## Background
A public transport authority cleans the halls of its stations at night. Staff are short, and the halls have wide hard floors with loose litter, wet entrances and ramps between levels. The authority will buy by tender a driverless machine that sweeps, scrubs and dries the floor in one pass. It works alone from a docking station and may meet passengers and staff. The maker expects to build 300 a year. It is to be a middle-priced machine: running cost counts as much as purchase price.

## Goals
- Scrub a path 550 mm wide and cover at least 1,700 m² an hour.
- Press on the floor with at least 22 kg while scrubbing.
- Work 3 hours on one charge, at 24 V and a mean draw of about 600 W.
- Work at least 35 minutes between visits to the dock for water.
- Let cleaners take out everything that is rinsed daily without tools.

## Constraints
- Size over everything that protrudes: 1,150 mm long and 1,250 mm high at most. It must pass a clear opening of 950 mm.
- Mass without water: 190 kg at most, so that one person can push a stopped machine away.
- Ramps of 1 in 12, with full tanks.
- Emergency stop and contact stop to PL d of ISO 13849-1.
- Indoor use, with splashes, detergent and grit.
- The dock is given. Its two charging contacts are 110 mm apart, 440 mm above the floor, and carry up to 55 A. Seen from behind the machine, fresh water enters 40 mm to the right of the middle and waste water leaves 68 mm to the left, both 367 mm above the floor. The dock supplies 7 to 10 litres a minute.

Processes, materials and suppliers are open.

## Design

Left and right are as seen from the front; y runs rearward.

## What the brief asks of the machine
At 550 mm, 1,700 m²/h needs 0.86 m/s. I choose 1.0 m/s: 0.55 × 1.0 × 3,600 = 1,980 m²/h before overlaps.

The heaviest case is a ramp with both tanks brim-full: 170 + 86 = 256 kg. A 1 in 12 ramp takes 256 × 9.81 × 0.083 = 208 N, rolling about 50 N, and brushes and squeegee perhaps 100 N more.

## Fitting a 550 mm path between the wheels
Between the castor's swing and the drive wheels lie about 300 mm.

| Choice | Taken | Rejected, and why |
|---|---|---|
| Scrub head | two opposed rollers, 100 × 550, under a hood 253 mm long | one 550 mm disc adds about 250 mm and breaks the length limit; two 290 mm discs fit, but don't pick up litter |
| Drive | two hub motors and a front castor | a steered, driven front wheel loses grip on a climb as weight moves back |
| Water | two tanks | one tank with a bag saves room, but is hard to rinse and to recycle from |
| Main lidar | in an open waist, its head at 240 to 253 mm | on the lid it adds height and looks over low obstacles |

The waist is open front to rear over 119 mm. Its supports hide the flanks, so cameras and ultrasonic sensors watch those. The battery stands on the upper deck with the waste tank above it; the clean tank stands ahead.

## Force at each axis

| Axis | Needs | Has |
|---|---|---|
| Drive wheel | 358 N × 0.1 m / 2 = 17.9 N m | 20 N m rated, 45 peak |
| Roller | 124 N × 0.4 × 0.05 m = 2.5 N m | 1.27 × 40/15 = 3.4 N m through the belt |
| Deck lift | about 181 N weight + 103 N spring = 284 N | 750 N |
| Squeegee lift | about 72 N and its hoses | 750 N |
| Side brush | to be tested | 1.5 N m at 110 rpm |

Each drive wheel carries about 1 kN, 38 mm outside its hanger. On the flatted, hollow 20 mm axle (600 mm³) that is 63 MPa. Two gussets stiffen each hanger. Each belt pulls with 3.4/0.032 = 106 N plus its pretension. Through its overhang, the outer 12 × 28 × 8 ball bearing sees 106 × 38.5/22 = 186 N of that pull, against a rating of about 4 kN.

## Keeping brushes and blades level
Deck and squeegee each hang on parallel links 130 mm long. A single arm of that length would tip the blades by about 34/130 rad = 15° over their 34 mm rise. The upper links are turnbuckles, which set the pitch. Each actuator's upper pin floats in a slot, 24 mm for the deck and 56 mm for the squeegee, so the floor and not the screw sets the height.

The deck weighs about 18.5 kg. A spring adds 1.2 N/mm × 56.5 mm = 68 N at the floor, which makes 25 kg.

## Drying in a turn
The squeegee is 782 mm wide against a 550 mm path, and swings 15° each way. Its beam sits in slots that are open to the rear, so it pulls off if it snags. Three blades form two chambers, each with its own suction tube. Two floor wheels hold the blades 4 mm into their bend, which leaves the tubes 10 mm above the floor.

## Water, vacuum and charge
Two pumps dose 0.8 l/min in all. The clean tank holds about 38 l to its switch and the waste tank about 32 l. A third pump returns settled waste water through two filters.

At the fan's 11 kPa, the waste tank's front wall carries 0.011 × 424 × 425 = 2 kN. So it has 8 mm walls and four welded stays, whose creep under that load is to be tested. A float ball shuts the fan's inlet if the tank overfills.

The battery holds 24 × 100 = 2,400 Wh. Its eight cells, each about 37 × 130 × 200 mm, stand in a row 296 mm long. So a case of 330 × 175 × 240 mm takes them and their protection board, and fits beside the fan.

## Making 300 a year

| Pieces | Material | Process, and what it asks |
|---|---|---|
| Frame, brackets, links | steel S235, 1.2 to 7.9 mm | laser, bend, weld, powder; pivot plates are reamed in line after welding |
| Hood, door, carrier, lift lugs | stainless 304 | laser, powder; the hood is bent, and all but the door are welded; they stand in the wet |
| Shafts, brush hubs, link pins | stainless 303 | turned from bar |
| Bearing housings, screw cups; axle caps | aluminium 6061-T6 | turned; milled |
| Squeegee beam, waist duct | aluminium 6063-T6 | extruded; the beam is rolled to its arc |
| Waist floor, lid plates | aluminium 5052 | laser, bend, anodise |
| Large covers | ABS, 3 mm | vacuum formed on single-sided tools; draft, routed edges |
| Pod, bezels, sills, dock panel, latch housing | ABS | injection moulded; bosses and pockets in one piece |
| Tray, basket; latch, visor | PP; PC | injection moulded |
| Tanks | HDPE | rotationally moulded; shims take up their height |
| Blades; gaskets | NBR; foam | die cut |
| Guide rollers, floor wheels | acetal | turned |
| Charging contacts | copper | laser, nickel plated |
| Panes, light strip | acrylic | laser |
| Nose blocks | ABS | printed |
| Control board | FR4 | etched, populated |

Bought: hub motors, castor, roller motors and drivers, gearmotors, actuators, fan, pumps, valves, battery, switchgear, computer, sensors, hinges and brushes.

## Stopping beside the public
The stop button's two contacts feed a PL d safety controller, which opens two contactors in series. All drives lose power and the wheel brakes fall in; the computer stays on. Through the same controller, the bumper works a separate safe input of the wheel driver, which stops the wheels and then allows only slow reverse. A key lifts the brakes so that the machine can be pushed.

## Leads and hoses
Leads to the base pass through grommets and down beside the waist's open middle. Those to the deck and lid have loops for their travel. Two 25 mm bore suction hoses come in through gaps between the tail covers and rise inside the rear cover. Fill and drain ports stand on their valves and only look through the rear cover, so the cover comes off dry.

## Building and opening it
1. Weld, ream and coat the frame; hang the links.
2. Pin on the deck, then the squeegee, from the side. The hub motors follow, because they block the pins.
3. Fit nose, waist floor, fan, battery, valves and electronics.
4. Shim the tanks; fit top plate, rim and lid.
5. Fit the covers last, so each comes off again with rim and lid in place.

Two knobs free the left door; then the rollers slide out. The litter tray lifts 3 mm and pulls out. The spray bar unclips and its barbs pull out, two knobs free the squeegee, and strainers and basket lift out under the lid.

## Check against the brief

| Target | Verdict |
|---|---|
| 550 mm path | met: rollers 550 mm |
| 1,700 m²/h | met if overlaps and turns take less than 14%: 1,980 before them, at 1.0 m/s; missed if the contact stop holds the machine below 0.86 m/s |
| 22 kg on the floor | met by estimate: 25 kg; to be weighed |
| 3 h per charge, 24 V, 600 W | met at 600 W: 2,400 × 0.8/600 = 3.2 h to the 20% at which it goes home, where 80 Ah would give 2.6 h; 600 W holds only with fan and rollers turned down, and at full speed it draws at least 1,220 W by estimate (rollers 2 × 2.5 N m at 900 rpm = 470 W, fan 450 W, drive 150 N × 1.0 m/s = 150 W, the rest about 150 W, before motor losses) and runs 1.6 h to that 20% at most, 2.0 h to empty; cleaning at 600 W is to be tested; once the pack has lost 6% of its capacity it falls short of 3 h, so a larger one or a later return must be worked out |
| 35 min on water | met: 32/0.8 = 40 min, even if all water is recovered and none recycled |
| Daily parts without tools | met for rollers, tray, basket and strainers; **missed** for the side brushes, as an M5 screw holds each, so they need a catch; to be tested for the squeegee, whose two hoses must pull off by hand; to brush out the spray bar, its barbs pull out by hand, as they seal with O-rings where a thread would take a spanner; whether these hold when spray holes clog is to be tested |
| Length, height | met: 1,010 mm, 1,040 with the squeegee swung; 1,130 mm |
| 950 mm opening | met: 843 mm over the side brushes |
| 190 kg dry | met by estimate: 170 kg; to be weighed |
| 1 in 12 ramp | torque met by estimate, at 17.9 of 20 N m; each brake must hold 208 × 0.1/2 = 10.4 N m, which its maker must confirm; raised blades clear 30 mm and need 292 × 0.083 = 24 mm; to be tested |
| PL d | **missed** for the contact stop at 1.0 m/s: the bumper's 10 mm are too short to stop in, and the nose scanner's field and the speed limits are to be worked out; controller and driver are rated so; the whole chain is to be assessed |
| Splashes, detergent, grit | to be tested |
| Dock | positions met; 7 l/min fills 38 l in 5.4 min; docking **missed** unless the dock's foot has room for the squeegee, which is for the buyer to state; charging at about 53 A to be tested |
| Middle price | not costed, nor is the running cost, and both must be before the tender; the nose scanner and, at 300 a year, the injection tools weigh most |

Trade-offs, of which I accept only the second:
- The squeegee reaches about 115 mm behind the water ports, so the dock needs a recess at its foot. The dock is given, so the buyer must say whether it has one; if not, ports and contacts must move back by about 145 mm, to clear the swung squeegee too, and the rear camera and sonars with them to keep their view; that makes the machine 1,040 mm long.
- The squeegee has no roll joint; on uneven floors only the blades' bend makes up the difference.
- The guide rollers reach 368 mm from the middle and the beam's rear corners 376 mm. They help at posts; along a flat wall the rear blade and corner touch first, so the rollers must reach out past the blade's 391 mm.
- If the deck catches on a fixed edge, the drive's push reaches the lower links multiplied by 161/29 = 5.6. At rated torque, shared by both sides, the lower pins see 400 × 5.6/2 × 9 mm = 10 N m, or 205 MPa; soft 303 yields at about 240. An edge that catches one side doubles that and bends them, as may peak torque, so the wheel driver must hold its current to rated torque while the deck is down. That doesn't tame the machine's own momentum: from 1.0 m/s, 170 + 38 = 208 kg that stop in 10 mm push with 208 × 50 = 10 kN, where rated torque gives 2 × 20/0.1 = 400 N. So the pins bend if it runs onto such an edge: a breakaway in the links, not in the model yet, must be worked out and tested.
- The bumper gives only 10 mm and covers only the nose. Lidar and cameras must slow the machine before contact, and they are not safety-rated. From 1.0 m/s, a stop in 10 mm takes 1.0²/0.02 = 50 m/s², so a PL d laser scanner in the nose must stop the wheels before contact. Its field, and a safe speed limit for reverse and turns, are to be worked out; it takes room and raises the price.

Not yet in the model that follows, and needed before its release: the nose scanner with its speed limit, the deck's breakaway, the side brushes' catches, the wider guide rollers, the larger battery or later return, and the answer on the dock's foot.

design.py (build123d, millimetres) builds the pieces and their assembly, and ends with product, the parts list, where each made piece names the folder of its shop programs. Its other words: bodies: what moves as one, the first standing still; joins: how the copies of a body hold; joints: a tree, each at 0 in the pose drawn; stops: copies that meet at the end of a range; loops: pins that close a linkage; couples: gears, screws, belts and cables; rolls: how it runs on the floor; springs: their two ends; cables: drawn only; order: each copy with the way it comes from, and how far; show: about six seconds of the product at work; along: threaded on before the wire is fixed; bends: pressed aside as the other moves; carries: the load of its use; yearly: how many are made in a year; spec: the ratings, loads, sizes and flows of such a product; drives: what moves each axis. Part 1 of 7:

FILE: design.py
"""Driverless sweeper-scrubber with a 550 mm twin-roller deck. x to the right, y rearward, z up."""
import math
from bisect import bisect
from functools import cache

from build123d import *


# Stock sheet and plate
T12, T15, T19, T23, T30, T48, T64, T79 = 1.21, 1.52, 1.9, 2.28, 3.04, 4.76, 6.35, 7.94
BEND_R = {T12: 1.5, T15: 2, T19: 2, T23: 3, T30: 4, T48: 6, T64: 8}
WALL, MOULDED = 3, 2.5  # walls of formed covers and of mouldings
SEAM_GAP, BOND, PAINT_T = 0.8, 0.1, 0.15  # between covers; a glue line; primer and silver coat
CLEAR = {3: 3.4, 4: 4.5, 5: 5.5, 6: 6.6, 8: 9}  # clearance holes for screws
PITCH = {3: 0.5, 4: 0.7, 5: 0.8, 6: 1, 8: 1.25, 16: 2}
SHOULDER = {8: (6, 11, 13, 5.5, 4), 20: (16, 22, 30, 14, 10)}  # ISO 7379: thread, its length, head, its height, socket
WASHER = (6.4, 12, 1.6)  # ISO 7089 M6
CLINCH = {4: (5.4, 7.9), 5: (6.4, 8.7)}  # self-clinching nuts: hole, body

# Upper body
HEM_Z, CREASE_Z, HEM_TUCK = 285, 316, 5  # lower edge, the crease over it, and how far the hem tucks in
FRONT_Y, FRONT_LEAN = -368, 7
REAR_Y, REAR_LEAN, REAR_FLAT = 400, 6, 135
WIDEST_Y = 110
FRONT_SEAM = (276, 85, 4.6, 60)  # x at the crease, depth from the front, lean of x, heading in plan
REAR_SEAM = (283, 62, 5.4, 130)
LAP_END, LAP_SIDE = 18, 30  # flat band at a seam: on the front or rear cover, and on the side panel
FLANK = [(316, 332), (420, 329), (500, 325), (585, 320), (666, 313), (722, 307), (785, 298), (835, 300), (885, 296), (940, 285), (997, 268), (1030, 258), (1110, 236)]  # z, half width
FLANK_SCOOP = [(316, 0), (400, 0), (500, 5), (600, 12), (725, 18), (785, 15), (840, 21), (880, 23), (935, 0), (1110, 0)]  # z, depth of the channel ahead of a side camera
SCOOP_Y = (-190, -42, 0)  # where that channel starts, is deepest and ends
CHIN = [(316, 0, 88), (594, 0, 88), (604, 1.5, 104), (616, 4.5, 112), (630, 8, 114), (690, 20, 104), (730, 16, 98), (775, 0, 94), (1110, 0, 94)]  # z, depth and half width of the scoop under the pod
CHIN_WALL = [(-100, 0), (-4, 0), (0, 0.03), (5, 0.24), (14, 0.62), (24, 0.9), (34, 1), (200, 1)]  # inward from its edge, the share of its depth: a crisp rim that blends into the floor
PANEL_SCREW_Z, PANEL_SCREW_OFF = (336, 636, 936), 18
CUP_D, CUP_RIM, CUP_BORE, CUP_FLOOR = 14, 16, 11.5, 1.6
CUP_HOLE, LAP_HOLE = CUP_D + 1.5, CUP_D + 2  # with the cup's wide screw hole, a cover floats 1.5 each way on the frame
SPEAKER_Z, SPEAKER_HOLES, SPEAKER_PITCH, SPEAKER_HOLE = 637, (17, 6), (6, 5.6), 2.8
POD_Y, POD_W, POD_TOP, POD_FACE_H, POD_H, POD_BACK = -346, 182, 773, 52, 96, -286
POD_CHEEK, POD_WINDOW_Z, POD_WINDOW_RIM, FACE_BEVEL = (3, 20, 54), 695, (3.5, 0.7), 2  # the blend from the pod's face into its slope: its centre under the face, radius and angle; width and depth of the rim round the window there
BEZEL_Z, BEZEL_Y, BEZEL_PLAY = (784, 918), (-44, 14), 0.12
VISOR_HALF, VISOR_DROP, VISOR_R = (200, 177), 104, (10, 38)  # half widths at the rim and the foot, depth under the rim, corner radii

# Top rim and lid, in the sloping frame TOP: x, v rearward, h up
RIM_Z, RIM_SLOPE, RIM_BAND = 1019, 9, 28
RIM_TUCK = 5
RIM_EDGE = [(-5, 0), (-2.5, 0.7), (-0.7, 2.5), (0, 5)]  # h, inset of its rounded edge
STRIP_H, STRIP_HALF, STRIP_W = (-13, -5), 231, 8  # light strip
WELL = [(-30, 30), (-28.5, 26.5), (-25, 24.5), (-4, 20.5), (-1.2, 18.8), (0, 15.5)]  # h, inset of the well in the rim
LID_PLAN = (-265, 300, 251, 10, (900, 1500, 2400), (150, 135))  # front, rear, half width, where it is widest, bows, corners
NECK_PLAN = (LID_PLAN[0], 270, *LID_PLAN[2:])
LID_SKIN = [(38 + BOND, 0), (45, 0.5), (70, 53)]  # h, inset
LID_NECK = [(-18, 36), (0, 31), (35, 14)]
LID_TOP, LID_FLANGE, LID_FLOOR = LID_SKIN[-1][0], LID_NECK[-1][0], LID_NECK[0][0]
STOP_V, START_V, MIC_AT, STOP_HEAD, STOP_RISE, STOP_RING = 153, 95, (150, 72), 28, 18, (87, 42)
BUTTON_HOLE, MIC_D = 16.5, 10
RIM_SCREWS, KEEPER_SCREWS = [(s * x, v) for s in (-1, 1) for x, v in ((190, -50), (200, 90))], [(-18, -206), (18, -206)]
LID_LEAD, LID_LEAD_D, LIGHT_LEAD, LIGHT_LEAD_D = (0, 274), 18, (-120, -256), 12  # each passes its lead's plug
WELL_DRAIN, WELL_DRAIN_D = (45, -228), 10  # at the foot of the well's slope
HATCH, HATCH_PLATE, HATCH_SEAL = (29, 70, 180), (49, 58, 186), (3, 2)  # half width, front, rear; its foam, free and squeezed
HATCH_SCREWS = [(s * 40, v) for s in (-1, 1) for v in (72, 170)]
POCKET_PLAY = 0.1
LATCH_POCKET, LATCH_CORNER, LATCH_FRONT, LATCH_BACK, LATCH_ROOF = 106, 6, -256, -212.5, 41.1
LATCH_W, LATCH_WEB, LATCH_RIBS = 60, (-233.5, -231), 8
PADDLE_W, PADDLE_V, PADDLE_H = 98, -254, (30, 33.3)
HOOK_V, HOOK_H = -226, -17.3  # its tip, and the foot of its lead-in
HOUSING_FACE = [(-250, 50), (-250, 32.5), (-233, 0), (-227, LID_FLOOR - 1)]  # v, h along the front of its housing
LATCH_PIVOT, LATCH_SWING, LATCH_SPRING = (-226, 8), 13.6, (LATCH_WEB[1], -215, 18)
LATCH_PIN, LATCH_GRIP = (4, 6, 3.2), 65.5  # shank, head, groove; between head and clip
LATCH_COIL = (7, 0.8, 8, 22)  # outside, wire, coils, free length
KEEPER_V, KEEPER_LIP, KEEPER_REACH, KEEPER_W = -221.4, -9.5, 8.1, 58
HINGE_X, HINGE_V, HINGE_H, HINGE_PITCH, LID_OPEN = 62, 293, 19, 44, 85
HINGE_SCREW_V = (274, 310)  # in the lid, in the rim
HINGE_BLOCK, STRAP_AT = (63.5, 25.4, 290), (191, 130)  # bar and its front edge; a check strap's screw in the lid
CLEAN_NECK, WASTE_NECK = (-140, 140, -186, -66), (-184, 184, 6, 204)  # x0, x1, v0, v1
NECK_R, NECK_LIP, NECK_EDGE, NECK_TOP, NUT_NOTCH = 44, 22, 9, -26, 13
GASKET, COLLAR = (1, -12, 12), (20, 4, 8)  # foam rings: outer and inner edge from a neck, thickness; both are squeezed by a third

# Base
NOSE_Y, NOSE_HALF, NOSE_FLARE, NOSE_R = -392, 309, 4.1, 78
BASE_CREASE, BASE_TUCK = 200, 11.5  # the covers lean in above this height
BASE_TOP, NOSE_FOOT, NOSE_SEAM_Y = 229, 69, -296
SLOT_Z, SLOT_W, SLOT_H, SLOT_BEVEL = 176, 464, 28, 2.5
NOSE_SCREW = (-307, 104)  # y, z
NOSE_BLOCK = (150, 19)  # x, and its screw's distance from the nose
FENDER_HALF = [(-310, 314.9), (-240, 319.9), (-100, 330), (60, 338.5), (170, 340), (310, 338)]  # y, half width
FENDER_TOP = [(-310, 227), (-80, 227), (40, 252), (190, 252), (310, 214)]  # y, height of the outer edge
FENDER_FOOT, FENDER_IN, FENDER_DRAFT, FENDER_END = 35, 280, 5, 296
FENDER_SCREWS, COVER_SCREW_Z, COVER_SINK = (-235, 100, 262), 183, 9.2
POSTS, SHORT_POSTS, POST_W = ({-1: (138, 232), 1: (-20, 138, 232)}, 62), ((-272, -190), 90), 32  # y on each side and z of the fenders' lower screws; the posts behind them
ARCH_Y, ARCH_Z = (-165, 122), 168  # in the left fender, for the roller door, the spray bar and the tray
TAIL_Y, TAIL_Z, TAIL_R, HOSE_GAP = 388, (122, 214), 70, (125, 244)  # the suction hoses swing in that gap
TAIL_SCREW_X, CORNER_SCREWS = 60, (255, 310)  # x on the tail; x at the rear and y at the side of a corner
BUMPER_Z, BUMPER_OUT = (NOSE_FOOT, 96), 10
RAIL_INSET, RAIL_END, RAIL_HOLE = WALL + 0.6, -318, 10  # of the steel rail behind the bumper; it passes the bumper's lead
BUMPER_POST, CASTOR_WAY = (112, -300, -265), 96  # x, front and rear edge; radius that the castor needs

# Rear cover
SCREEN_Z, SCREEN = 900, (250, 168)
DOCK_Z, DOCK = 405, (220, 140)
CONTACT, CONTACT_AT, CONTACT_PITCH, CONTACT_SINK, NUT_POCKET = (60, 40), (55, 35), 30, 13.5, 10.3
FILL_AT, DRAIN_AT, PORT_MOUTH_Y = (40, -38), (-68, -38), 402
PORT_D, PORT_HOLE, PORT_GASKET = 33.4, 44, (31, 58)  # 1 inch pipe; each port and the hand hose float in such a hole, behind a foam ring
GRILLE_Z, GRILLE, LOUVRES = 706, (200, 96), 8
HOSE_X, HOSE_D, SMALL_HOSE_D, DRAIN_HOSE_D = 185, 31, 22, 38  # outsides of the hoses on 25, 16 and 31 spigots
ISOLATOR_AT, ISOLATOR_HOLE, ISOLATOR_PITCH, BRAKE_KEY_AT = (-80, 545), 42, 58, (0, 530)  # x, z
CHARGE_AT, CHARGE_THREAD, CHARGE_HOLE, CHARGE_L, KEY_L = (-105, 612), 24, 24.5, 30, 42  # the last two: how far the charging socket and the key switch reach in
HAND_DRAIN_AT, HOSE_CLIP_AT, CLIP_PITCH, CLIP_BASE = (68, 527), (165, 960), 40, 8  # the hand hoses' mouths stand above both tanks' highest water
HANDLE_Z, HANDLE = 1011, (180, 50, 20)  # between its screws, height, grip
REAR_CAMERA_Z, REAR_CAMERA_AIM, REAR_CAMERA_SINK, REAR_WINDOW = 600, 40, 10, (84, 34)  # it looks down by that angle
PANE_LAP = 7
REAR_SONAR_AT, REAR_SONAR_HOLE = (128, 350), 14.29

# Frame
CHASSIS_Z, DECK_Z = 205, 287  # undersides of the chassis plate and of the upper deck
CHASSIS_TOP, DECK_TOP = CHASSIS_Z + T64, DECK_Z + T48
CHASSIS_EDGE = [(299, -381, 66), (321, -100, 300), (329, 70, 300), (327, 296, 300), (318, 380, 60)]
SUPPORTS = {1: (57, 109, 223, 238), -1: (62, 114, 266, 328)}  # inner wall, end of the flat front, outer wall, radius of the sweep
SUPPORT_Y, SUPPORT_SWEEP = (-252, 335), 35
FLOOR_LIFT, FLOOR_BACK = 15, 46  # the bright floor of the waist
FLOOR_TOP = CHASSIS_TOP + FLOOR_LIFT + T15
FLOOR_SCREWS = [(-205, -366), (0, -372), (205, -366)]
FLOOR_HOLES = {5: [(-4, -215), (5, -215), (14, -215), (-56, -130), (-48, -130)], 8: [(-20, -50)]}  # behind the lidar, by diameter
DUCT_AT, DUCT, DUCT_THREAD = (247.5, -190), (27, 26), 12
SILL_X, SILL_Y, SILL_Z, SILL, SILL_BOSSES = 305, 100, 262, (44, 140), (-35, 15)
LAP, UPRIGHT_W, PAD_IN, PAD_HOLE = (44, 8), 36, 25, 6
CUP_DEPTH = WALL + LAP[1]
RIM_FLOOR = WELL[0][0] - WALL
PLATE_H = RIM_FLOOR - T30  # underside of the top plate
BAY_Y, SHELF_TOP, SHELF = (62, 250), 540, (-250, 230, -22)  # battery bay; the shelf's ends and front edge
BULKHEAD_Y, BULKHEAD_HALF, BULKHEAD_TOP = -224, 172, 790
ROOF_EDGE, ROOF_SLOPE, ROOF_LEG = [(180, BULKHEAD_Y + 5), (180, -266, 20), (105, -297, 60)], 6, 22  # the drip roof over the electrics
DRIVE_WINDOW, PIN_WINDOW = (150, 276, 296, -146, 43, 92), (94, 121, 17)  # in the chassis plate, over the roller drive and the lifts' moving pins
HARNESS_AT, ROLLER_LEADS, HUB_LEAD_X, BUMPER_LEAD = (88, -238), (128, -110), 132, (70, 82)  # ways for the leads
TUBE_HOLE, LEAD_HOLE, TWIN_HOLE, HARNESS_HOLE = 14, 22, 30, (42, 19)  # for their grommets
USB_HOLE, SPILL_AT = 13, (202, 295)  # passes a USB-C plug; where the overflow and the well's drain go down
LIDAR_Y, LIDAR = -305, ((53, 270), (48, 253), (42, 240))  # width and lower end of its three steps
SCANNER_AT, SCANNER_Z, SCANNER_WALL, SCANNER_WALL_HOLE = (102, -330), 150, {1: (62, 124), -1: (-182, -62)}, (72, 177)

# Running gear
AXLE_Y, TRACK, WHEEL_D, WHEEL_W = 222, 500, 200, 62
AXLE_D, AXLE_FLATS, HANGER_X, HANGER_W, CAP, CAP_BOLTS, CAP_GAP = 20, 16, (160, 212), 110, (63.5, 31.75), (26, 42), 0.5
CAP_SLOT = AXLE_D + 0.2
CASTOR_Y, CASTOR_TRAIL, CASTOR_D, CASTOR_W, CASTOR_H, CASTOR_BOLTS, CASTOR_SEAT = -278, 38, 125, 32, 155, (80, 60), (102, 124)  # in reverse the wheel swings round behind the bumper's rail
CASTOR_SEAT_HOLES, CASTOR_SEAT_HOLE = [(-36, 184), (0, 171.5), (36, 184)], 3.4  # x, z in its front leg

# Brush deck, drawn 20 above the floor
RAISED = 20
LIFT_RANGE, FLOAT = {"deck": (-10, 30), "squeegee": (-10, 50)}, {"deck": 24, "squeegee": 56}  # the actuators' travel, positive down; the free travel of their upper pins
ROLLER_Y, ROLLER_D, ROLLER_L, ROLLER_CORE, TUFT_ROWS, TUFT_PITCH = (-83, 22), 100, 550, 64, 14, 12
ROLLER_Z = RAISED + ROLLER_D / 2
HOOD_Y, HOOD_Z, HOOD_X = (-138.5, 114), (35, 132), 285
MOUTH, FLAP_Z, FLAP_T, FLAP_FINGERS = (175, 52), (31, 65), 1, 14  # half width and top of the way in for litter, and the flap over it
FLAP_HALF, FLAP_SCREW_Z, FLAP_STRIP_W = MOUTH[0] - 2, 59, 12
ROLLER_PLAY = 2.5  # at each dog's tip
LOAD_AT, LOAD_COIL, SEAT_TUBE = (-100, -70), (42, 3, 10, 149.5), (31.75, 2, 15)  # the spring that brings the deck's load to 25 kg, and its spigots
HOUSING_D, HOUSING_PILOT, HOUSING_FLANGE, HOUSING_L, HOUSING_PCD, DOG = 40, 34, (60, 6), 33, 49, 19.05
BEARING, HOUSING_BORE, CLIP_GROOVE = (12, 28, 8), 24, (11.5, 1.1)  # 6001; between its seats; DIN 471 12
SEAT_PRESS, JOURNAL_PRESS = 0.005, 0.005  # K6 in the housing, k5 on the shaft; the bearings have C3 clearance
BEARING_AT, SEAL_AT = (-3, 19), 27  # along the housing, from the plate inward
BELT_PITCH, BELT_TEETH, BELT_W, PULLEY_TEETH, BELT_X = 5, 66, 15, (40, 15), HOOD_X + 15.5  # HTD 5M
PULLEY_W, PINION_FLANGE, PULLEY_HUB, PINION_SCREW = BELT_W + 2, 1.5, 16, 12.5  # the last two from the belt's middle: the hubs' end, and the pinion's set screw
BELT_SPAN, BELT_LEAN, DRIVE_PLATE_TOP = 94.14, 8, 194.3
DRIVE_END, IDLER_END, PULLEY_PIN = -31, -7, 11
MOTOR_PILOT, MOTOR_PCD, MOTOR_SHAFT = 50, 70, 14  # 60 mm servo flange
GUARD_LIFT, GUARD_Z, GUARD_POSTS = 30, (34, 183), [(-50, 145), (48, 165), (-30, 47)]
DOOR_BAR, DOOR_NOTCH = 20, (-14, 40, 143)  # the lift's pins go in through that notch
DOOR_KNOBS, DOOR_DOWELS = ([(y, HOOD_Z[1] + DOOR_BAR / 2) for y in ys] for ys in ((-95, 52), (-122, 70)))
TRAY_X, TRAY_Y, TRAY_Z, TRAY_WALL = (-324, HOOD_X - 2), (78, 111), (HOOD_Z[0] + T23, 92), 2
RAIL_LIP, RAIL_WINDOWS, TRAY_CATCH = (73, 50), [(-262, -100), (-80, 80), (100, 262)], 2.2
SPRAY_D, SPRAY_WALL, SPRAY_HALF, SPRAY_Z = 12.7, 2, 250, 72
SPRAY_HOLES, SPRAY_JET, SPRAY_AIM = 14, 0.8, 40  # 0.8 l/min gives a head of 470 mm, and the pumps dose in bursts at that flow; they point forward by that angle
SPRAY_CLIP_X, SPRAY_CLIP_Z, SPRAY_OFF = 195, 89, 3  # its clips' screws, and its distance from the hood
BARB_L, BARB_SEAT = 18, (10, 8)  # the seat's diameter, and the length of the stem in it
BRUSH_AT, BRUSH_TILT, BRUSH_R, BRUSH_TUFTS, TUFT_SLOPE, BRUSH_PHASE = (245, -316, 28), (5, 3), 176, 12, 14, {-1: 15, 1: 22}
BRUSH_HUB_Z, GEARMOTOR_Z, BRUSH_HEX = 38, 73, 17.462  # above the tufts' tips
BRUSH_HUB_L, HUB_BORE = 29, (8, 16)

# Lifts: two sets of parallel links
LINK_L, LINK_W, LINK_Z, LUG_X = 130, 20, (152, 181), 108
DECK_PIN_Y, CARRIER_PIN_Y, ROD_AHEAD, ROD_SPACER, ACTUATOR_L = 30, 338, 35, 5, 175
LINK_PLAY = 0.8  # at each bush's flange and each rod end: it takes up the tolerance of the weldments
EYE_X = LUG_X - LINK_PLAY - T79
LINK_X, ACTUATOR_X = EYE_X - 1, -(LUG_X + T64 + ROD_SPACER + 10)
LIFTS = {"deck": (DECK_PIN_Y + LINK_L, DECK_PIN_Y), "squeegee": (CARRIER_PIN_Y - LINK_L, CARRIER_PIN_Y)}  # y of the fixed and of the moving pins
TIE_D, TIE_WALL, TIE_AT, PIN_D = 15.875, 2, 35, 8
ACTUATOR_Z, CLEVIS_GAP = LINK_Z[0] + ACTUATOR_L, 46
ACTUATOR_WINDOW = (27, 62)  # ahead of its pin, where the actuator swings as the squeegee drops, and behind it
LINK_PIN_D, LINK_PIN_L, PIN_GROOVE = 7.938, 240, (7, 1.1)  # drawn bar in holes reamed 8; grooves for E-clips DIN 6799 7
PIN_GROOVES = (EYE_X - 1.5, LUG_X + T64 + 0.6)  # inside the upper links, and outside the plates

# Squeegee, drawn 20 above the floor
BEAM_R, BEAM_APEX, BEAM_W, BEAM_Z, BEAM_ANGLE = 1000, 442, 68, (46, 76), 20.6
BEAM_LEG, BEAM_RIB, BEAM_WEB, BEAM_THREAD, BLADE_T, SEAL_T, GROOVE = 6, 12, 6, 16, 4, 3, 12
BLADE_HALF, BAND_ANGLE, BAND_Z, BAND_SCREWS = (382, 391), 18.6, (49, 73), 6
SWING_Y, SWING, POST_R, ANCHOR_R, SPRING_X, SPRING_Z = 300, 15, 60, 42, 95, 105.3
BOSS_D, BOSS_NECK, BOSS_BORE, POST_D, PIVOT, PIVOT_FLANGE = 38.1, 32, 23, 19.05, (20, 60), 1.5
CENTRING_SPRING = (14, 1.9, 28, 75.5)  # outside, wire, coils, free length
GUIDE_X, GUIDE, FLUTES = 348, (40, 20), (12, 6.35, 1.8)  # number, diameter, depth
KNOB_X, EAR_X, EAR_AT, EAR_SLOT = 95, 150, (396, 44), 3  # each floor wheel is set so far up or down
NOTCHES = {"front": (10, 12), "middle": (12, 12)}  # width and height of those in the blades
SPIGOT, SPIGOT_Z, SPIGOT_BEND = (25.4, 1.6), (34, 80), (75, 64, 30)  # tube and wall; its mouth and the start of its bend; angle, radius and the straight for the hose
SPIGOT_NOTCH = (22, 438)  # half width and front of the notch for both in the swing arm

# Water and air
TANK_EDGE, TANK_GAP, FITTING_NECK = 14, 5.5, 8
SHIM_T, CLEAN_SHIMS, WASTE_SHIMS = 2, 5, 4  # as drawn; each tank gets from none to twice as many, to bring its lip within 1 of NECK_TOP
CLEAN_TANK = (200, -217, -32, 60, DECK_TOP + CLEAN_SHIMS * SHIM_T, 6)  # half width, front, rear, corner, floor, wall
WASTE_TANK = (212, -28, 250, 70, SHELF_TOP + WASTE_SHIMS * SHIM_T, 8)
CLEAN_RIBS, WASTE_RIBS = (480, 640, 800), (680, 800)
FAN_AT, FAN_D, FAN_FOOT, FAN_LUGS, PIPE_D, PIPE_TOP = (128, 156), 145, DECK_TOP + 20, 80, 44.45, 930
PIPE_FOOT, PIPE_WALL = WASTE_TANK[4] - 38, 3
FAN_H, FAN_INLET, FAN_HORN, CUFF_L = 145, 18, (60, 125), 74  # the fan's case, its inlet spigot, the ends of its exhaust; the bellows between it and the standpipe
FLOAT_REACH, FLOAT_BALL, FLOAT_SEAT, FLOAT_RISE = 70, 46, (36, 6), 46  # from the pipe to the cage; the seat's bore and height over the pipe; the ball's travel
LINT_SCREEN = 70  # its inside
STAY_D, STAY_X, CLEAN_STAY_Z, WASTE_STAY_Z = 25.4, 60, (400, 560, 705), (640, 762)  # they tie the clean tank's wide walls together, and hold the waste tank's apart
TANK_STOP, TANK_STOP_AT, TANK_PLAY = (24, 48), 40, 1.5  # width and height; angle round the tank's corner
DRAIN_Y, DRAIN_D, DRAIN_NOTCH = 217, 31, (45, 98, 192, 490)  # x0, x1, and how far it reaches into the shelf and down the bay's wall
CLEAN_DRAIN_AT, CLEAN_DRAIN_DROP, CLEAN_DRAIN_WINDOW = (-165, -125), 45, (-25, 25, -25, 47)  # its elbow hangs through the upper deck
STRAINER_AT, STRAINER, PICKUP_AT, PICKUP = (95, -120), (38, 45), (110, 75), (60, 130)  # they stand on the tanks' floors, under the mouths
BOSS_HOLE, BOSS_HIGH, SENSOR_THREAD, SENSOR_END = 25, 10, (20, 1.5), 24  # the float switches screw in from outside
RINSE_THREAD, RINSE_BALL = (12, 1, 10), (20, 22)  # M12 x 1 and its length; a rinse nozzle's ball, and its middle from the tank's wall
RINSE_JETS = (0.8, 6, (40, 75, 120))  # bore, number in a ring, and each ring's angle from the axis
HORN_AT, FOAM_T = (70, -49), 12
INLET_X, INLET_Z, SPOUT_L, BASKET_X, BASKET_DEPTH, BASKET_WALL = (-110, -35), 950, 47, (-145, 0), 130, 2
FILTER_X, RACK_DROP, FILTER_PORT = (-60, 30), 34, (40, 10)
PUMP_AT, RECYCLE_PUMP_AT, FEED_AT = (232, -12), (70, 14), (-214, -104)
BATTERY_X, BATTERY, BATTERY_PAD = -116, (330, 175, 240), (150, 20, 9)
UNIT_EARS, FILL_EARS, FILL_OUTLETS = 32, 54, (-28, 0, 28)
FILL_AXIS, DRAIN_AXIS, FILL_RISE, DRAIN_RISE = 24, 40, 46, 36  # of the valves' upright hose ends: from the wall, and over the port's axis
FILL_END, DRAIN_END, PORT_THREADS = 62, 102, ((20.955, 1.814, 12), (33.249, 2.309, 14))  # from the wall to each port's seat; G1/2 and G1 (ISO 228): diameter, pitch, length
VALVE_Z, DIODE_AT = 367.5, (-155, 430)  # x, z on the bay's rear wall
FILL_VALVE_AT, DRAIN_VALVE_AT = (-FILL_AT[0], VALVE_Z), (-DRAIN_AT[0], VALVE_Z)

# Power parts, behind the left panel
POWER_X, POWER_Y, POWER_Z = -232, (-200, -172), (425, 516)  # the plate's outer face, its leg, its lower and upper edge
FUSE_AT, CONTACTORS_AT, FUSE_BOX_AT = (12, 499), [(12, 454), (-70, 470)], (-155, 470)  # y, z

# Electrics on the bulkhead: x, z, width, height, depth
COMPUTER, WHEEL_DRIVER, CONVERTER = (-82, 545, 150, 110, 48), (-82, 400, 150, 96, 34), (-126, 715, 70, 70, 30)
ROLLER_DRIVERS = [(44, 408, 68, 110, 34), (126, 408, 68, 110, 34)]
SAFETY = (126, 715, 70, 70, 30)
BOARD_AT, BOARD, BOARD_T, BOARD_CORNER, BOARD_POST = (82, 548), (150, 120), 1.6, 3, (4.2, 10)
BOARD_LIFT = BOARD_POST[1] - T19
BOARD_SCREWS = [(-70, -55), (70, -55), (-70, 55), (70, 55), (2, -26), (0, 30)]
CAMERA, SIDE_CAMERA, SONAR_D, SONAR_X = (80, 18, 16), (48, 15, 14), 14, 60
SIDE_AIM, SIDE_CAMERA_AT, SIDE_SONAR_AT = 48, (277, -20, 874), (279.5, -19, 833)
PLUGS = {  # sockets on the control board, from its middle
    **dict(zip(("left brush", "deck lift", "squeegee lift", "left pump", "right brush", "right pump", "supply"), ((u, -47) for u in range(-54, 55, 18)))),
    **dict(zip(("left sonar", "rear sonars", "light", "pod sonars", "levels", "right sonar"), ((u, 49) for u in range(-50, 51, 20)))),
    **dict(zip(("left sill", "bus", "drives", "safety"), ((-66, v) for v in range(-27, 34, 19)))),
    **dict(zip(("recycle pump", "fill valve", "drain valve", "right sill"), ((66, v) for v in range(-27, 34, 19)))),
}
POD_DRAFT, POD_BOSSES = 1, [(s * 76, POD_TOP - POD_FACE_H / 2) for s in (-1, 1)]
BRACKET_Y, BRACKET_W, BRACKET_SCREWS = POD_Y + 2 + CAMERA[2], 164, [(x, 666) for x in (-72, 0, 72)]

TOP = Plane((0, 0, RIM_Z), (1, 0, 0), (0, -math.sin(math.radians(RIM_SLOPE)), math.cos(math.radians(RIM_SLOPE))))


# ---------------------------------------------------------------- helpers
def sin(degrees):
    return math.sin(math.radians(degrees))


def cos(degrees):
    return math.cos(math.radians(degrees))


def tan(degrees):
    return math.tan(math.radians(degrees))


def steps(a, b, count):
    return [a + (b - a) * k / count for k in range(count + 1)]


def ease(t):
    t = min(max(t, 0), 1)
    return t * t * (3 - 2 * t)


def read(rows, at, column=1):
    """A value between rows, on a smooth curve that never overshoots them."""
    k = min(max(bisect([r[0] for r in rows], at) - 1, 0), len(rows) - 2)
    rate = lambda i: (rows[i + 1][column] - rows[i][column]) / (rows[i + 1][0] - rows[i][0])
    mean = lambda p, q: 2 * p * q / (p + q) if p * q > 0 else 0
    p, q = mean(rate(max(k - 1, 0)), rate(k)), mean(rate(k), rate(min(k + 1, len(rows) - 2)))
    h = rows[k + 1][0] - rows[k][0]
    t = (at - rows[k][0]) / h
    return rows[k][column] + ease(t) * rate(k) * h + h * t * (1 - t) * ((1 - t) * p - t * q)


def bezier(points, t):
    while len(points) > 1:
        points = [(a[0] + (b[0] - a[0]) * t, a[1] + (b[1] - a[1]) * t) for a, b in zip(points, points[1:])]
    return points[0]


def on_x(x):
    """Sketch in (y, z); extrudes toward +x."""
    return Plane.YZ.offset(x)


def on_y(y):
    """Sketch in (x, z); extrudes toward -y."""
    return Plane.XZ.offset(-y)


def on_z(z):
    return Plane.XY.offset(z)


def outline(*corners):
    """A face from corners (u, v) or (u, v, radius)."""
    face = Face(Wire.make_polygon([c[:2] for c in corners]))
    for c in corners:
        if len(c) > 2 and c[2]:
            face = face.fillet_2d(c[2], [min(face.vertices(), key=lambda v: math.dist((v.X, v.Y), c[:2]))])
    return face if face.normal_at().Z > 0 else -face


def both_sides(*corners):
    """Corners of the right half, and their mirror images."""
    return [*corners, *((-c[0], *c[1:]) for c in corners[::-1])]


def window(u0, u1, v0, v1, r=0):
    return outline((u0, v0, r), (u1, v0, r), (u1, v1, r), (u0, v1, r))


def prism(plane, face, start, end):
    return Solid.extrude(plane.offset(start) * face, plane.z_dir * (end - start))


def bowed(plan, inset=0):
    """A four-sided outline of tangent arcs: bowed front, sides and rear, with round corners."""
    front, rear, half, widest, (r_front, r_side, r_rear), corners = plan
    side = Vector(half - r_side, widest)

    def corner(centre, r_end, r):
        a, b, gap = r_end - r, r_side - r, (side - centre).length
        way, along = (side - centre) / gap, (a * a - b * b + gap * gap) / (2 * gap)
        spots = [centre + way * along + Vector(-way.Y, way.X) * s * math.sqrt(a * a - along * along) for s in (1, -1)]
        return min(spots, key=lambda p: p.length)

    ends = Vector(0, front + r_front), Vector(0, rear - r_rear)
    right = [(corner(ends[0], r_front, corners[0]), corners[0]), (side, r_side), (corner(ends[1], r_rear, corners[1]), corners[1])]
    arcs = [(ends[0], r_front), *right, (ends[1], r_rear), *((Vector(-c.X, c.Y), r) for c, r in right[::-1])]
    ways = [((b - a) * (ra - rb)).normalized() for (a, ra), (b, rb) in zip(arcs[-1:] + arcs, arcs)]
    return Wire([Edge.make_three_point_arc(*(c + w * (r - inset) for w in (p, (p + q).normalized(), q))) for (c, r), p, q in zip(arcs, ways, ways[1:] + ways)])


def parallel(points, d):
    """A polyline moved d to the left of its way."""
    ways = [(Vector(b[:2]) - Vector(a[:2])).normalized() for a, b in zip(points, points[1:])]
    mitres = [(p + q) / (1 + p.dot(q)) for p, q in zip(ways[:1] + ways, ways + ways[-1:])]
    return [(p[0] - m.Y * d, p[1] + m.X * d) for p, m in zip(points, mitres)]


def at_height(shape, h):
    return [e for e in shape.edges() if abs((e @ 0).Z - h) + abs((e @ 0.5).Z - h) + abs((e @ 1).Z - h) < 0.01]


def stack(plan, rows):
    """A solid through a bowed outline at rows (height, inset)."""
    return Solid.make_loft([Pos(0, 0, h) * bowed(plan, inset) for h, inset in rows], ruled=True)


def rounds(spots, d):
    return [Pos(*p) * Face(Wire.make_circle(d / 2)) for p in spots]


def obround(length, width):
    return window(-length / 2, length / 2, -width / 2, width / 2, width / 2 - 0.05)


def grid(u, v, du, dv):
    return [(u + i * du / 2, v + j * dv / 2) for i in (-1, 1) for j in (-1, 1)]


def ring(u, v, pcd, count, start=45):
    return [(u + pcd / 2 * cos(a), v + pcd / 2 * sin(a)) for a in steps(start, start + 360, count)[:-1]]


def folded(points, t):
    """The section of a bent sheet that lies to the left of a line of corners; a third number is a bend's inner radius."""
    near, far = [points[0]], parallel(points, t)
    for k, (a, b, c) in enumerate(zip(points, points[1:], points[2:]), 1):
        r, left = b[2] if len(b) > 2 else BEND_R[t], (b[0] - a[0]) * (c[1] - b[1]) > (b[1] - a[1]) * (c[0] - b[0])
        near.append((*b[:2], r + t * left))
        far[k] = (*far[k], r + t * (not left))
    return outline(*near, points[-1], *far[::-1])


def turned(*profile):
    """A solid of revolution about z from corners (radius, z)."""
    return Solid.revolve(Plane.XZ * outline(*profile), 360, Axis.Z)


def rod(d, z0, z1, plane=Plane.XY):
    return Solid.make_cylinder(d / 2, z1 - z0, plane.offset(z0))


def block(x0, x1, y0, y1, z0, z1, r=0):
    return prism(Plane.XY, window(x0, x1, y0, y1, r), z0, z1)


def tapered(plane, face, depth, draft):
    """A face drawn out along the plane's z; it narrows by that draft."""
    return Solid.extrude_taper(plane * face, plane.z_dir * depth, draft)


def peg(d, high, plane, draft=1):
    return Solid.make_cone(d / 2, d / 2 - high * tan(draft), high, plane)


def hexagon(flats, z0, z1):
    return prism(Plane.XY, outline(*ring(0, 0, flats / cos(30), 6, 0)), z0, z1)


def facing(origin, way, x=None):
    """A place whose z points that way."""
    return Plane(origin, x_dir=x, z_dir=way)


def within(outer, inner):
    return Plane(outer.location * inner.location)


def unit(solids, less=()):
    """A bought part from plain solids."""
    with BuildPart() as part:
        for solid in solids:
            add(solid)
        for solid in less:
            add(solid, mode=Mode.SUBTRACT)
    return part.part


X, Y, Z, SIDES = Vector(1, 0, 0), Vector(0, 1, 0), Vector(0, 0, 1), (-1, 1)


# ---------------------------------------------------------------- the skin of the upper body
def end_y(z, rear):
    return REAR_Y - (z - CREASE_Z) * tan(REAR_LEAN) if rear else FRONT_Y + (z - CREASE_Z) * tan(FRONT_LEAN)


def seam(z, rear, along=0):
    """A point of the flat band at the right front or rear seam; along runs rearward round the body."""
    x, depth, lean, heading = REAR_SEAM if rear else FRONT_SEAM
    return x - (z - CREASE_Z) * tan(lean) + along * cos(heading), end_y(z, rear) + (-depth if rear else depth) + along * sin(heading)


@cache
def skin_spans(z):
    """Control points of the seven spans of the right half at height z."""
    front, rear, half = end_y(z, 0), end_y(z, 1), read(FLANK, z)
    a, b, c, d = seam(z, 0, -LAP_END), seam(z, 0, LAP_SIDE), seam(z, 1, -LAP_SIDE), seam(z, 1, LAP_END)
    return [[(0, front), (0.6 * a[0], front), seam(z, 0, -LAP_END - 50), a], [a, b],
            [b, seam(z, 0, LAP_SIDE + 1.2 * (half - b[0])), (half, -70), (half, WIDEST_Y)],
            [(half, WIDEST_Y), (half, WIDEST_Y + 70), seam(z, 1, -LAP_SIDE - (half - c[0])), c], [c, d],
            [d, seam(z, 1, LAP_END + 30), ((REAR_FLAT + d[0]) / 2, rear), (REAR_FLAT, rear)], [(REAR_FLAT, rear), (0, rear)]]


def skin(t, z):
    """The outer face at height z. t runs from the middle of the front (0) round the right side to the middle of the rear (7); negative on the left."""
    t = (t + 7) % 14 - 7
    k = min(int(abs(t)), 6)
    x, y = bezier(skin_spans(z)[k], abs(t) - k)
    if k == 0:
        y += read(CHIN, z) * read(CHIN_WALL, max(read(CHIN, z, 2) - x, CHIN_WALL[0][0]))
    if k == 2:
        x -= read(FLANK_SCOOP, z) * min(ease((y - SCOOP_Y[0]) / (SCOOP_Y[1] - SCOOP_Y[0])), ease((SCOOP_Y[2] - y) / (SCOOP_Y[2] - SCOOP_Y[1])))
    return Vector(math.copysign(x, t), y, z)


def skin_normal(t, z):
    return (skin(t + 0.002, z) - skin(t - 0.002, z)).cross(skin(t, z + 0.3) - skin(t, z - 0.3)).normalized()


def under_skin(t, z, depth, level=True):
    """The point that lies so deep under the skin, at the same height or else square to it."""
    n = skin_normal(t, z)
    return skin(t, z) - (Vector(n.X, n.Y) / (1 - n.Z ** 2) if level else n) * depth


def spaced(t0, t1, count, z=800):
    """Values of t at even distances along the skin."""
    fine = steps(t0, t1, 400)
    run = [0]
    for a, b in zip(fine, fine[1:]):
        run.append(run[-1] + (skin(b, z) - skin(a, z)).length)
    return [read(list(zip(run, fine)), s) for s in steps(0, run[-1], count)]


def curve(points, closed=False):
    return Edge.make_spline(points, periodic=closed, parameters=list(range(len(points) + closed)))


def panel(ts, heights, depth=0, behind=None, hem=None):
    """A stretch of the body's wall from that depth under the skin, with the tucked hem down to the height hem.
    behind: a vector; the stretch is then filled that far back, in place of one wall."""

    def section(z, drop=0):
        level = z < 450 or z > 980 or z in (heights[0], heights[-1])
        line = lambda d: [under_skin(t, z, d + drop * HEM_TUCK / (CREASE_Z - HEM_Z), level) - Vector(0, 0, drop) for t in ts]
        a = line(depth)
        flare = behind and (a[-1] - a[0]).normalized() * behind.length / 4
        b = [a[0] + behind - flare, a[-1] + behind + flare] if behind else line(depth + WALL)
        return Wire([curve(a), Edge.make_line(a[-1], b[-1]), curve(b[::-1]), Edge.make_line(b[0], a[0])])

    wall = Solid.make_loft([section(z) for z in heights])
    return wall.fuse(Solid.make_loft([section(CREASE_Z, CREASE_Z - hem), section(CREASE_Z)], ruled=True)) if hem else wall


def front_wall(depth=0, behind=None):
    return panel(spaced(-2.03, 2.03, 92), steps(CREASE_Z, 1010, 46), depth, behind, HEM_Z - 25)


def side_wall(depth=0, behind=None):
    return panel(spaced(0.97, 5.1, 62), steps(CREASE_Z, 1060, 36), depth, behind, HEM_Z - 15)


def rear_wall(depth=0, behind=None):
    return panel(spaced(3.97, 10.03, 44), steps(CREASE_Z, 1075, 8), depth, behind, HEM_Z - 25)


def visor_wall(depth=0, behind=None):
    return panel(spaced(-2.08, 2.08, 56), steps(840, 1010, 6), depth, behind)


def seam_plane(rear):
    """The plane that parts the front or rear cover from the side panels; its z points out of that cover."""
    lean, way = (REAR_LEAN, 1) if rear else (FRONT_LEAN, -1)
    return Plane((0, seam(CREASE_Z, rear)[1], CREASE_Z), (-way, 0, 0), (0, way * cos(lean), sin(lean)))


def band(rear, side, z, depth=0, along=0):
    """A plane in the flat band at a seam, so deep under the skin: z points outward and y up along the seam."""
    at = lambda h, s: Vector(side * seam(h, rear, s)[0], seam(h, rear, s)[1], h)
    up = (at(z + 1, along) - at(z, along)).normalized()
    normal = (at(z, along + 1) - at(z, along)).cross(up).normalized() * side
    return Plane(at(z, along) - normal * depth, up.cross(normal), normal)


def on_slope(t, h, depth=0):
    """Where the skin meets the plane h over the rim."""
    z = RIM_Z
    for _ in range(6):
        p = under_skin(t, z, depth)
        z = RIM_Z + h / cos(RIM_SLOPE) + p.Y * tan(RIM_SLOPE)
    return Vector(p.X, p.Y, z)


def seen(plane, p):
    q = plane.to_local_coords(Vector(p))
    return q.X, q.Y


def edge_seen(plane, points):
    return curve([Vector(*seen(plane, p)) for p in points])


def top_edge(plane, ts, h):
    return edge_seen(plane, [on_slope(t, h) for t in ts])


def foot_edge(plane, ts):
    return edge_seen(plane, [under_skin(t, CREASE_Z, HEM_TUCK) - Vector(0, 0, CREASE_Z - HEM_Z) for t in ts])


def between(top, foot):
    """The face between two edges that run the same way."""
    face = Face(Wire([foot, Edge.make_line(foot @ 1, top @ 1), top, Edge.make_line(top @ 0, foot @ 0)]))
    return face if face.normal_at().Z > 0 else -face


@cache
def cover_face(rear):
    """The outline of the front or rear cover, seen square to its seam plane."""
    plane, ts = seam_plane(rear), (spaced(3.9, 10.1, 24) if rear else spaced(-2.06, 2.06, 24))
    return between(top_edge(plane, ts, -RIM_BAND - SEAM_GAP - rear), foot_edge(plane, ts))


@cache
def visor_face():
    """The visor, seen square to the front seam plane: a tongue that dips into the front shell, and two ears under the light strip."""
    plane, ts = seam_plane(0), spaced(-2.15, 2.15, 48)
    top, foot = (seen(plane, on_slope(t, h))[1] for t, h in ((0.8, -RIM_BAND), (0.25, -VISOR_DROP)))
    flare = (VISOR_HALF[0] - VISOR_HALF[1]) / (top - foot)
    with BuildSketch() as visor:
        add(outline(*both_sides((VISOR_HALF[1], foot, VISOR_R[1]), (VISOR_HALF[0] + 40 * flare, top + 40))))
        add(between(top_edge(plane, ts, 40), top_edge(plane, ts, -RIM_BAND - SEAM_GAP + 0.15)))
        fillet([v for v in visor.vertices() if abs(abs(v.X) - VISOR_HALF[0]) < 5 and abs(v.Y - top) < 10], VISOR_R[0])
    return visor.face()


@cache
def front_face():
    """The front shell's outline with the notch for the visor."""
    plane = seam_plane(0)
    top, foot = (seen(plane, on_slope(t, h))[1] for t, h in ((0.8, -RIM_BAND), (0.25, -VISOR_DROP)))
    flare = (VISOR_HALF[0] - VISOR_HALF[1]) / (top - foot)
    with BuildSketch() as front:
        add(cover_face(0))
        add(outline(*both_sides((VISOR_HALF[1] + 0.12, foot - 0.12, VISOR_R[1]), (VISOR_HALF[0] + 0.12 + 40 * flare, top + 40))), mode=Mode.SUBTRACT)
        fillet([v for v in front.vertices() if abs(abs(v.X) - VISOR_HALF[0]) < 5 and abs(v.Y - top) < 10], VISOR_R[0])
    return front.face()


@cache
def side_face():
    """The outline of a side panel in (y, z)."""
    ts = spaced(0.8, 5.4, 20)
    edge = lambda z, rear: (seam(z, rear)[1] + (-SEAM_GAP if rear else SEAM_GAP) / 2, z)
    top = edge_seen(on_x(0), [on_slope(t, -RIM_BAND - SEAM_GAP - 1.6 * ease((2.5 - t) / 0.5)) for t in ts])  # it dips under the visor's ear
    return (between(top, Edge.make_line((-400, HEM_Z), (400, HEM_Z))) & outline(edge(250, 0), edge(250, 1), edge(1100, 1), edge(1100, 0))).face()

def bezel_face(grow=0):
    (low, high), (front, rear) = BEZEL_Z, BEZEL_Y
    return outline((front - grow, low - grow, 5), (rear - 6 + grow, low - grow, 5), (rear + grow, (low + high) / 2, 200), (rear - 8 + grow, high + 3 + grow, 6), (front - grow, high - 18 + grow, 24))


@cache
def pod_window():
    low, high = (seen(seam_plane(0), skin(0, z))[1] for z in (POD_TOP - POD_H, POD_TOP))
    return window(-POD_W / 2 - 0.7, POD_W / 2 + 0.7, low - 1, high + 1.4, POD_FACE_H / 2 - 1)


def speaker_holes():
    middle = seen(seam_plane(0), skin(0, SPEAKER_Z))[1]
    (nx, ny), (px, py) = SPEAKER_HOLES, SPEAKER_PITCH
    return [((i - (nx - 1) / 2) * px, middle + (j - (ny - 1) / 2) * py) for j in range(ny) for i in range(nx)]


def rear_spot(z, depth=0, x=0):
    """A plane on the flat of the rear cover; its z points outward."""
    return Plane((x, end_y(z, 1), z), (-1, 0, 0), seam_plane(1).z_dir).offset(-depth)


def rear_corner(side, x, z):
    """A plane on a round corner of the rear cover; its z points outward and its y up."""
    t = side * read([(skin(u, z).X, u) for u in steps(6, 5, 40)], x)
    return Plane(skin(t, z), Z.cross(skin_normal(t, z)), skin_normal(t, z))


ISOLATOR, BRAKE_KEY, HAND_DRAIN, CHARGE = (rear_spot(z, 0, x) for x, z in (ISOLATOR_AT, BRAKE_KEY_AT, HAND_DRAIN_AT, CHARGE_AT))
HOSE_CLIPS = [rear_corner(s, *HOSE_CLIP_AT) for s in SIDES]
CLIP_HOLES = [(0, s * CLIP_PITCH / 2) for s in SIDES]
CLIP_SCREWS = [within(p, Plane((*hole, 0))) for p in HOSE_CLIPS for hole in CLIP_HOLES]
REAR_PANE = rear_spot(REAR_CAMERA_Z - REAR_WINDOW[1] / 2)
ISOLATOR_SCREWS = [rear_spot(ISOLATOR_AT[1], 0, ISOLATOR_AT[0] + s * ISOLATOR_PITCH / 2) for s in SIDES]
HANDLE_SCREWS = [rear_spot(HANDLE_Z, 0, s * HANDLE[0] / 2) for s in SIDES]
REAR_SONARS = [rear_spot(REAR_SONAR_AT[1], 0, s * REAR_SONAR_AT[0]) for s in SIDES]
REAR_HOLES = [([ISOLATOR], ISOLATOR_HOLE), ([CHARGE], CHARGE_HOLE), ([BRAKE_KEY], BUTTON_HOLE), (REAR_SONARS, REAR_SONAR_HOLE), (HANDLE_SCREWS, CLEAR[6]), (ISOLATOR_SCREWS + CLIP_SCREWS, CLEAR[4])]


def rear_windows():
    """Openings for the screen, the dock panel, the rear camera, the grille and the hand hose."""
    level = lambda z: seen(seam_plane(1), rear_spot(z).origin)[1]
    sizes = (SCREEN_Z, SCREEN), (DOCK_Z, DOCK), (REAR_PANE.origin.Z, REAR_WINDOW), (GRILLE_Z, GRILLE)
    return [window(-w / 2, w / 2, level(z) - h / 2, level(z) + h / 2, 8) for z, (w, h) in sizes] + rounds([seen(seam_plane(1), HAND_DRAIN.origin)], PORT_HOLE)


def panel_screws(rear, side, depth=0):
    return [band(rear, side, z, depth, -PANEL_SCREW_OFF if rear else PANEL_SCREW_OFF) for z in PANEL_SCREW_Z]


def bore(places, d, depth, rise=0):
    """Plain holes down from each place, begun so far above it."""
    return [Solid.make_cylinder(d / 2, depth + rise, p.offset(-depth)) for p in places]


# ---------------------------------------------------------------- covers of the upper body
def make_front_shell():
    """It stands on its seam plane, as do the visor and the rear cover."""
    plane = seam_plane(0)
    with BuildPart() as shell:
        add(plane.to_local_coords(front_wall()))
        add(prism(Plane.XY, front_face() - pod_window(), SEAM_GAP / 2, 120), mode=Mode.INTERSECT)
        with BuildSketch():
            with Locations(speaker_holes()):
                Circle(SPEAKER_HOLE / 2)
        extrude(amount=120, mode=Mode.SUBTRACT)
    return shell.part


def make_speaker_membrane():
    """Stuck behind the speaker's holes: it passes sound, and no water."""
    half, high = ((n - 1) * pitch / 2 + 7 for n, pitch in zip(SPEAKER_HOLES, SPEAKER_PITCH))
    reach = read([(skin(t, SPEAKER_Z).X, t) for t in steps(0, 1, 20)], half)

    def section(z):
        a, b = ([under_skin(t, z, depth) for t in steps(-reach, reach, 8)] for depth in (WALL, WALL + 0.5))
        return Wire([curve(a), Edge.make_line(a[-1], b[-1]), curve(b[::-1]), Edge.make_line(b[0], a[0])])

    return unit([Solid.make_loft([section(z) for z in steps(SPEAKER_Z - high, SPEAKER_Z + high, 6)])])


@cache
def make_right_panel():
    with BuildPart() as side:
        add(side_wall())
        add(prism(on_x(0), side_face() - bezel_face(BEZEL_PLAY), 150, 350), mode=Mode.INTERSECT)
        add(bore(panel_screws(0, 1) + panel_screws(1, 1), CUP_HOLE, 8, 5), mode=Mode.SUBTRACT)
    return side.part


def mirrored(shape):
    with BuildPart() as twin:
        add(shape)
        mirror(about=Plane.YZ, mode=Mode.REPLACE)
    return twin.part


def make_left_panel():
    return mirrored(make_right_panel())


def make_rear_cover():
    with BuildPart() as cover:
        add(seam_plane(1).to_local_coords(rear_wall()))
        add(prism(Plane.XY, cover_face(1) - rear_windows(), SEAM_GAP / 2, 120), mode=Mode.INTERSECT)
        add([seam_plane(1).to_local_coords(h) for places, d in REAR_HOLES for h in bore(places, d, WALL + 2, 2)], mode=Mode.SUBTRACT)
    return cover.part


def make_visor():
    with BuildPart() as visor:
        add(seam_plane(0).to_local_coords(visor_wall()))
        add(prism(Plane.XY, visor_face(), -30, 120), mode=Mode.INTERSECT)
        add(tapered(on_z(-25), window(-STRIP_HALF, STRIP_HALF, 0, RIM_Z), 120, 1.5), mode=Mode.INTERSECT)
        split(bisect_by=Plane(seam_plane(0).location.inverse() * TOP.offset(STRIP_H[0] - 1).location), keep=Keep.BOTTOM)
    return visor.part


def rim_line(ts, h, depth):
    """Round the rim at the level h; at the rear it tucks in, for draft."""
    return [TOP.to_local_coords(on_slope(t, h, depth + (h + RIM_BAND) * tan(RIM_TUCK) * max(0, skin_normal(t, RIM_Z).Y))) for t in ts]


def rim_form(wall, foot):
    """The rim's outer face, or the one a wall under it, as a solid with the well sunk in."""
    ts = spaced(0, 14, 84, 1000)[:-1]
    edge = [(foot, 0), (2 * RIM_EDGE[0][0], 0), *RIM_EDGE, (0, 20)]
    under = lambda line, d, crest: [(parallel(line, 1.13 * d) if k in crest else parallel(line, d))[k] for k in range(len(line))]  # blunter inside both crests
    well = under([(WELL[0][0], 60), *WELL, (0.2, 10)], -wall, (4, 5))[1:]
    ease = lambda t, level: 0.08 * wall * min(1, 1 + skin_normal(t, RIM_Z).Y) ** 2 * (level == RIM_EDGE[0][0])  # but not over the light strip
    ring = lambda level, h, depth: Wire([curve([Vector(p.X, p.Y, h) for t in ts for p in rim_line([t], level, depth + ease(t, level))], True)])
    body = Solid.make_loft([ring(level, *row) for (level, _), row in zip(edge[:-1], under(edge, wall, (3, 4)))], ruled=True)
    return body - stack(NECK_PLAN, [*well[:-2], (well[-2][0] + 0.3, well[-2][1] - 0.8)])


def neck_face(neck, grow=0):
    return window(neck[0] - grow, neck[1] + grow, neck[2] - grow, neck[3] + grow, NECK_R + grow)


def hinge_holes(v):
    return [(s * HINGE_X + k * HINGE_PITCH / 2, v) for s in (-1, 1) for k in (-1, 1)]


def rim_holes():
    return RIM_SCREWS + KEEPER_SCREWS + hinge_holes(HINGE_SCREW_V[1])


def rim_windows():
    return [neck_face(CLEAN_NECK, 2), neck_face(WASTE_NECK, 2)]


def make_top_rim():
    with BuildPart() as rim:
        add(rim_form(0, RIM_FLOOR - 1))
        add(rim_form(WALL, RIM_FLOOR - 2), mode=Mode.SUBTRACT)
        add(prism(on_z(-RIM_BAND), window(-400, 400, -400, 400) - Face(bowed(NECK_PLAN, 10)), -10, 0), mode=Mode.SUBTRACT)
        add(prism(Plane.XY, strip_face(-14, 12, STRIP_HALF + 0.3), -RIM_BAND - 1, STRIP_H[1]), mode=Mode.SUBTRACT)  # for the visor and the light strip
        with BuildSketch():
            add(rim_windows())
            with Locations(rim_holes()):
                Circle(CLEAR[5] / 2)
            with Locations(LID_LEAD):
                Circle(LID_LEAD_D / 2)
            with Locations(WELL_DRAIN):
                Circle(WELL_DRAIN_D / 2)
        extrude(amount=-40, mode=Mode.SUBTRACT)
    return rim.part


@cache
def strip_face(outer, inner, half):
    """A band along the front of the rim, between two depths under the skin."""
    ts, h = spaced(-2.3, 2.3, 48), sum(STRIP_H) / 2
    a, b = (curve([Vector(p.X, p.Y) for p in rim_line(ts, h, d)]) for d in (outer, inner))
    return (between(a, b) & window(-half, half, -400, 0)).face()


def make_light_strip():
    with BuildPart() as strip:
        extrude(strip_face(0, STRIP_W - 0.5, STRIP_HALF), amount=STRIP_H[1] - STRIP_H[0], dir=(0, 0, 1))
    return strip.part


def make_led_tape():
    """Stuck on the back of the light strip, which spreads its light."""
    with BuildPart() as tape:
        extrude(strip_face(STRIP_W - 0.5, STRIP_W + 1, STRIP_HALF - 31), amount=5, dir=(0, 0, 1))
    return tape.part


# ---------------------------------------------------------------- lid
def lid_form(wall=0, foot=LID_SKIN[0][0]):
    rows = parallel([(foot, (foot - LID_SKIN[0][0]) / 14), *LID_SKIN[1:], (LID_TOP, 80)], wall)[:-1]
    body = stack(LID_PLAN, rows)
    body = body.fillet(8 - wall, at_height(body, rows[2][0]))
    return body.fillet(7 - wall, at_height(body, rows[1][0]))


def make_lid_skin():
    with BuildPart() as lid:
        add(lid_form())
        add(lid_form(WALL, LID_SKIN[0][0] - 2), mode=Mode.SUBTRACT)
        with Locations((0, STOP_V, LID_TOP), (0, START_V, LID_TOP)):
            Hole(BUTTON_HOLE / 2, 10)
        with Locations([(s * MIC_AT[0], MIC_AT[1], LID_TOP) for s in (-1, 1)]):
            Hole(MIC_D / 2, 10)
    return lid.part
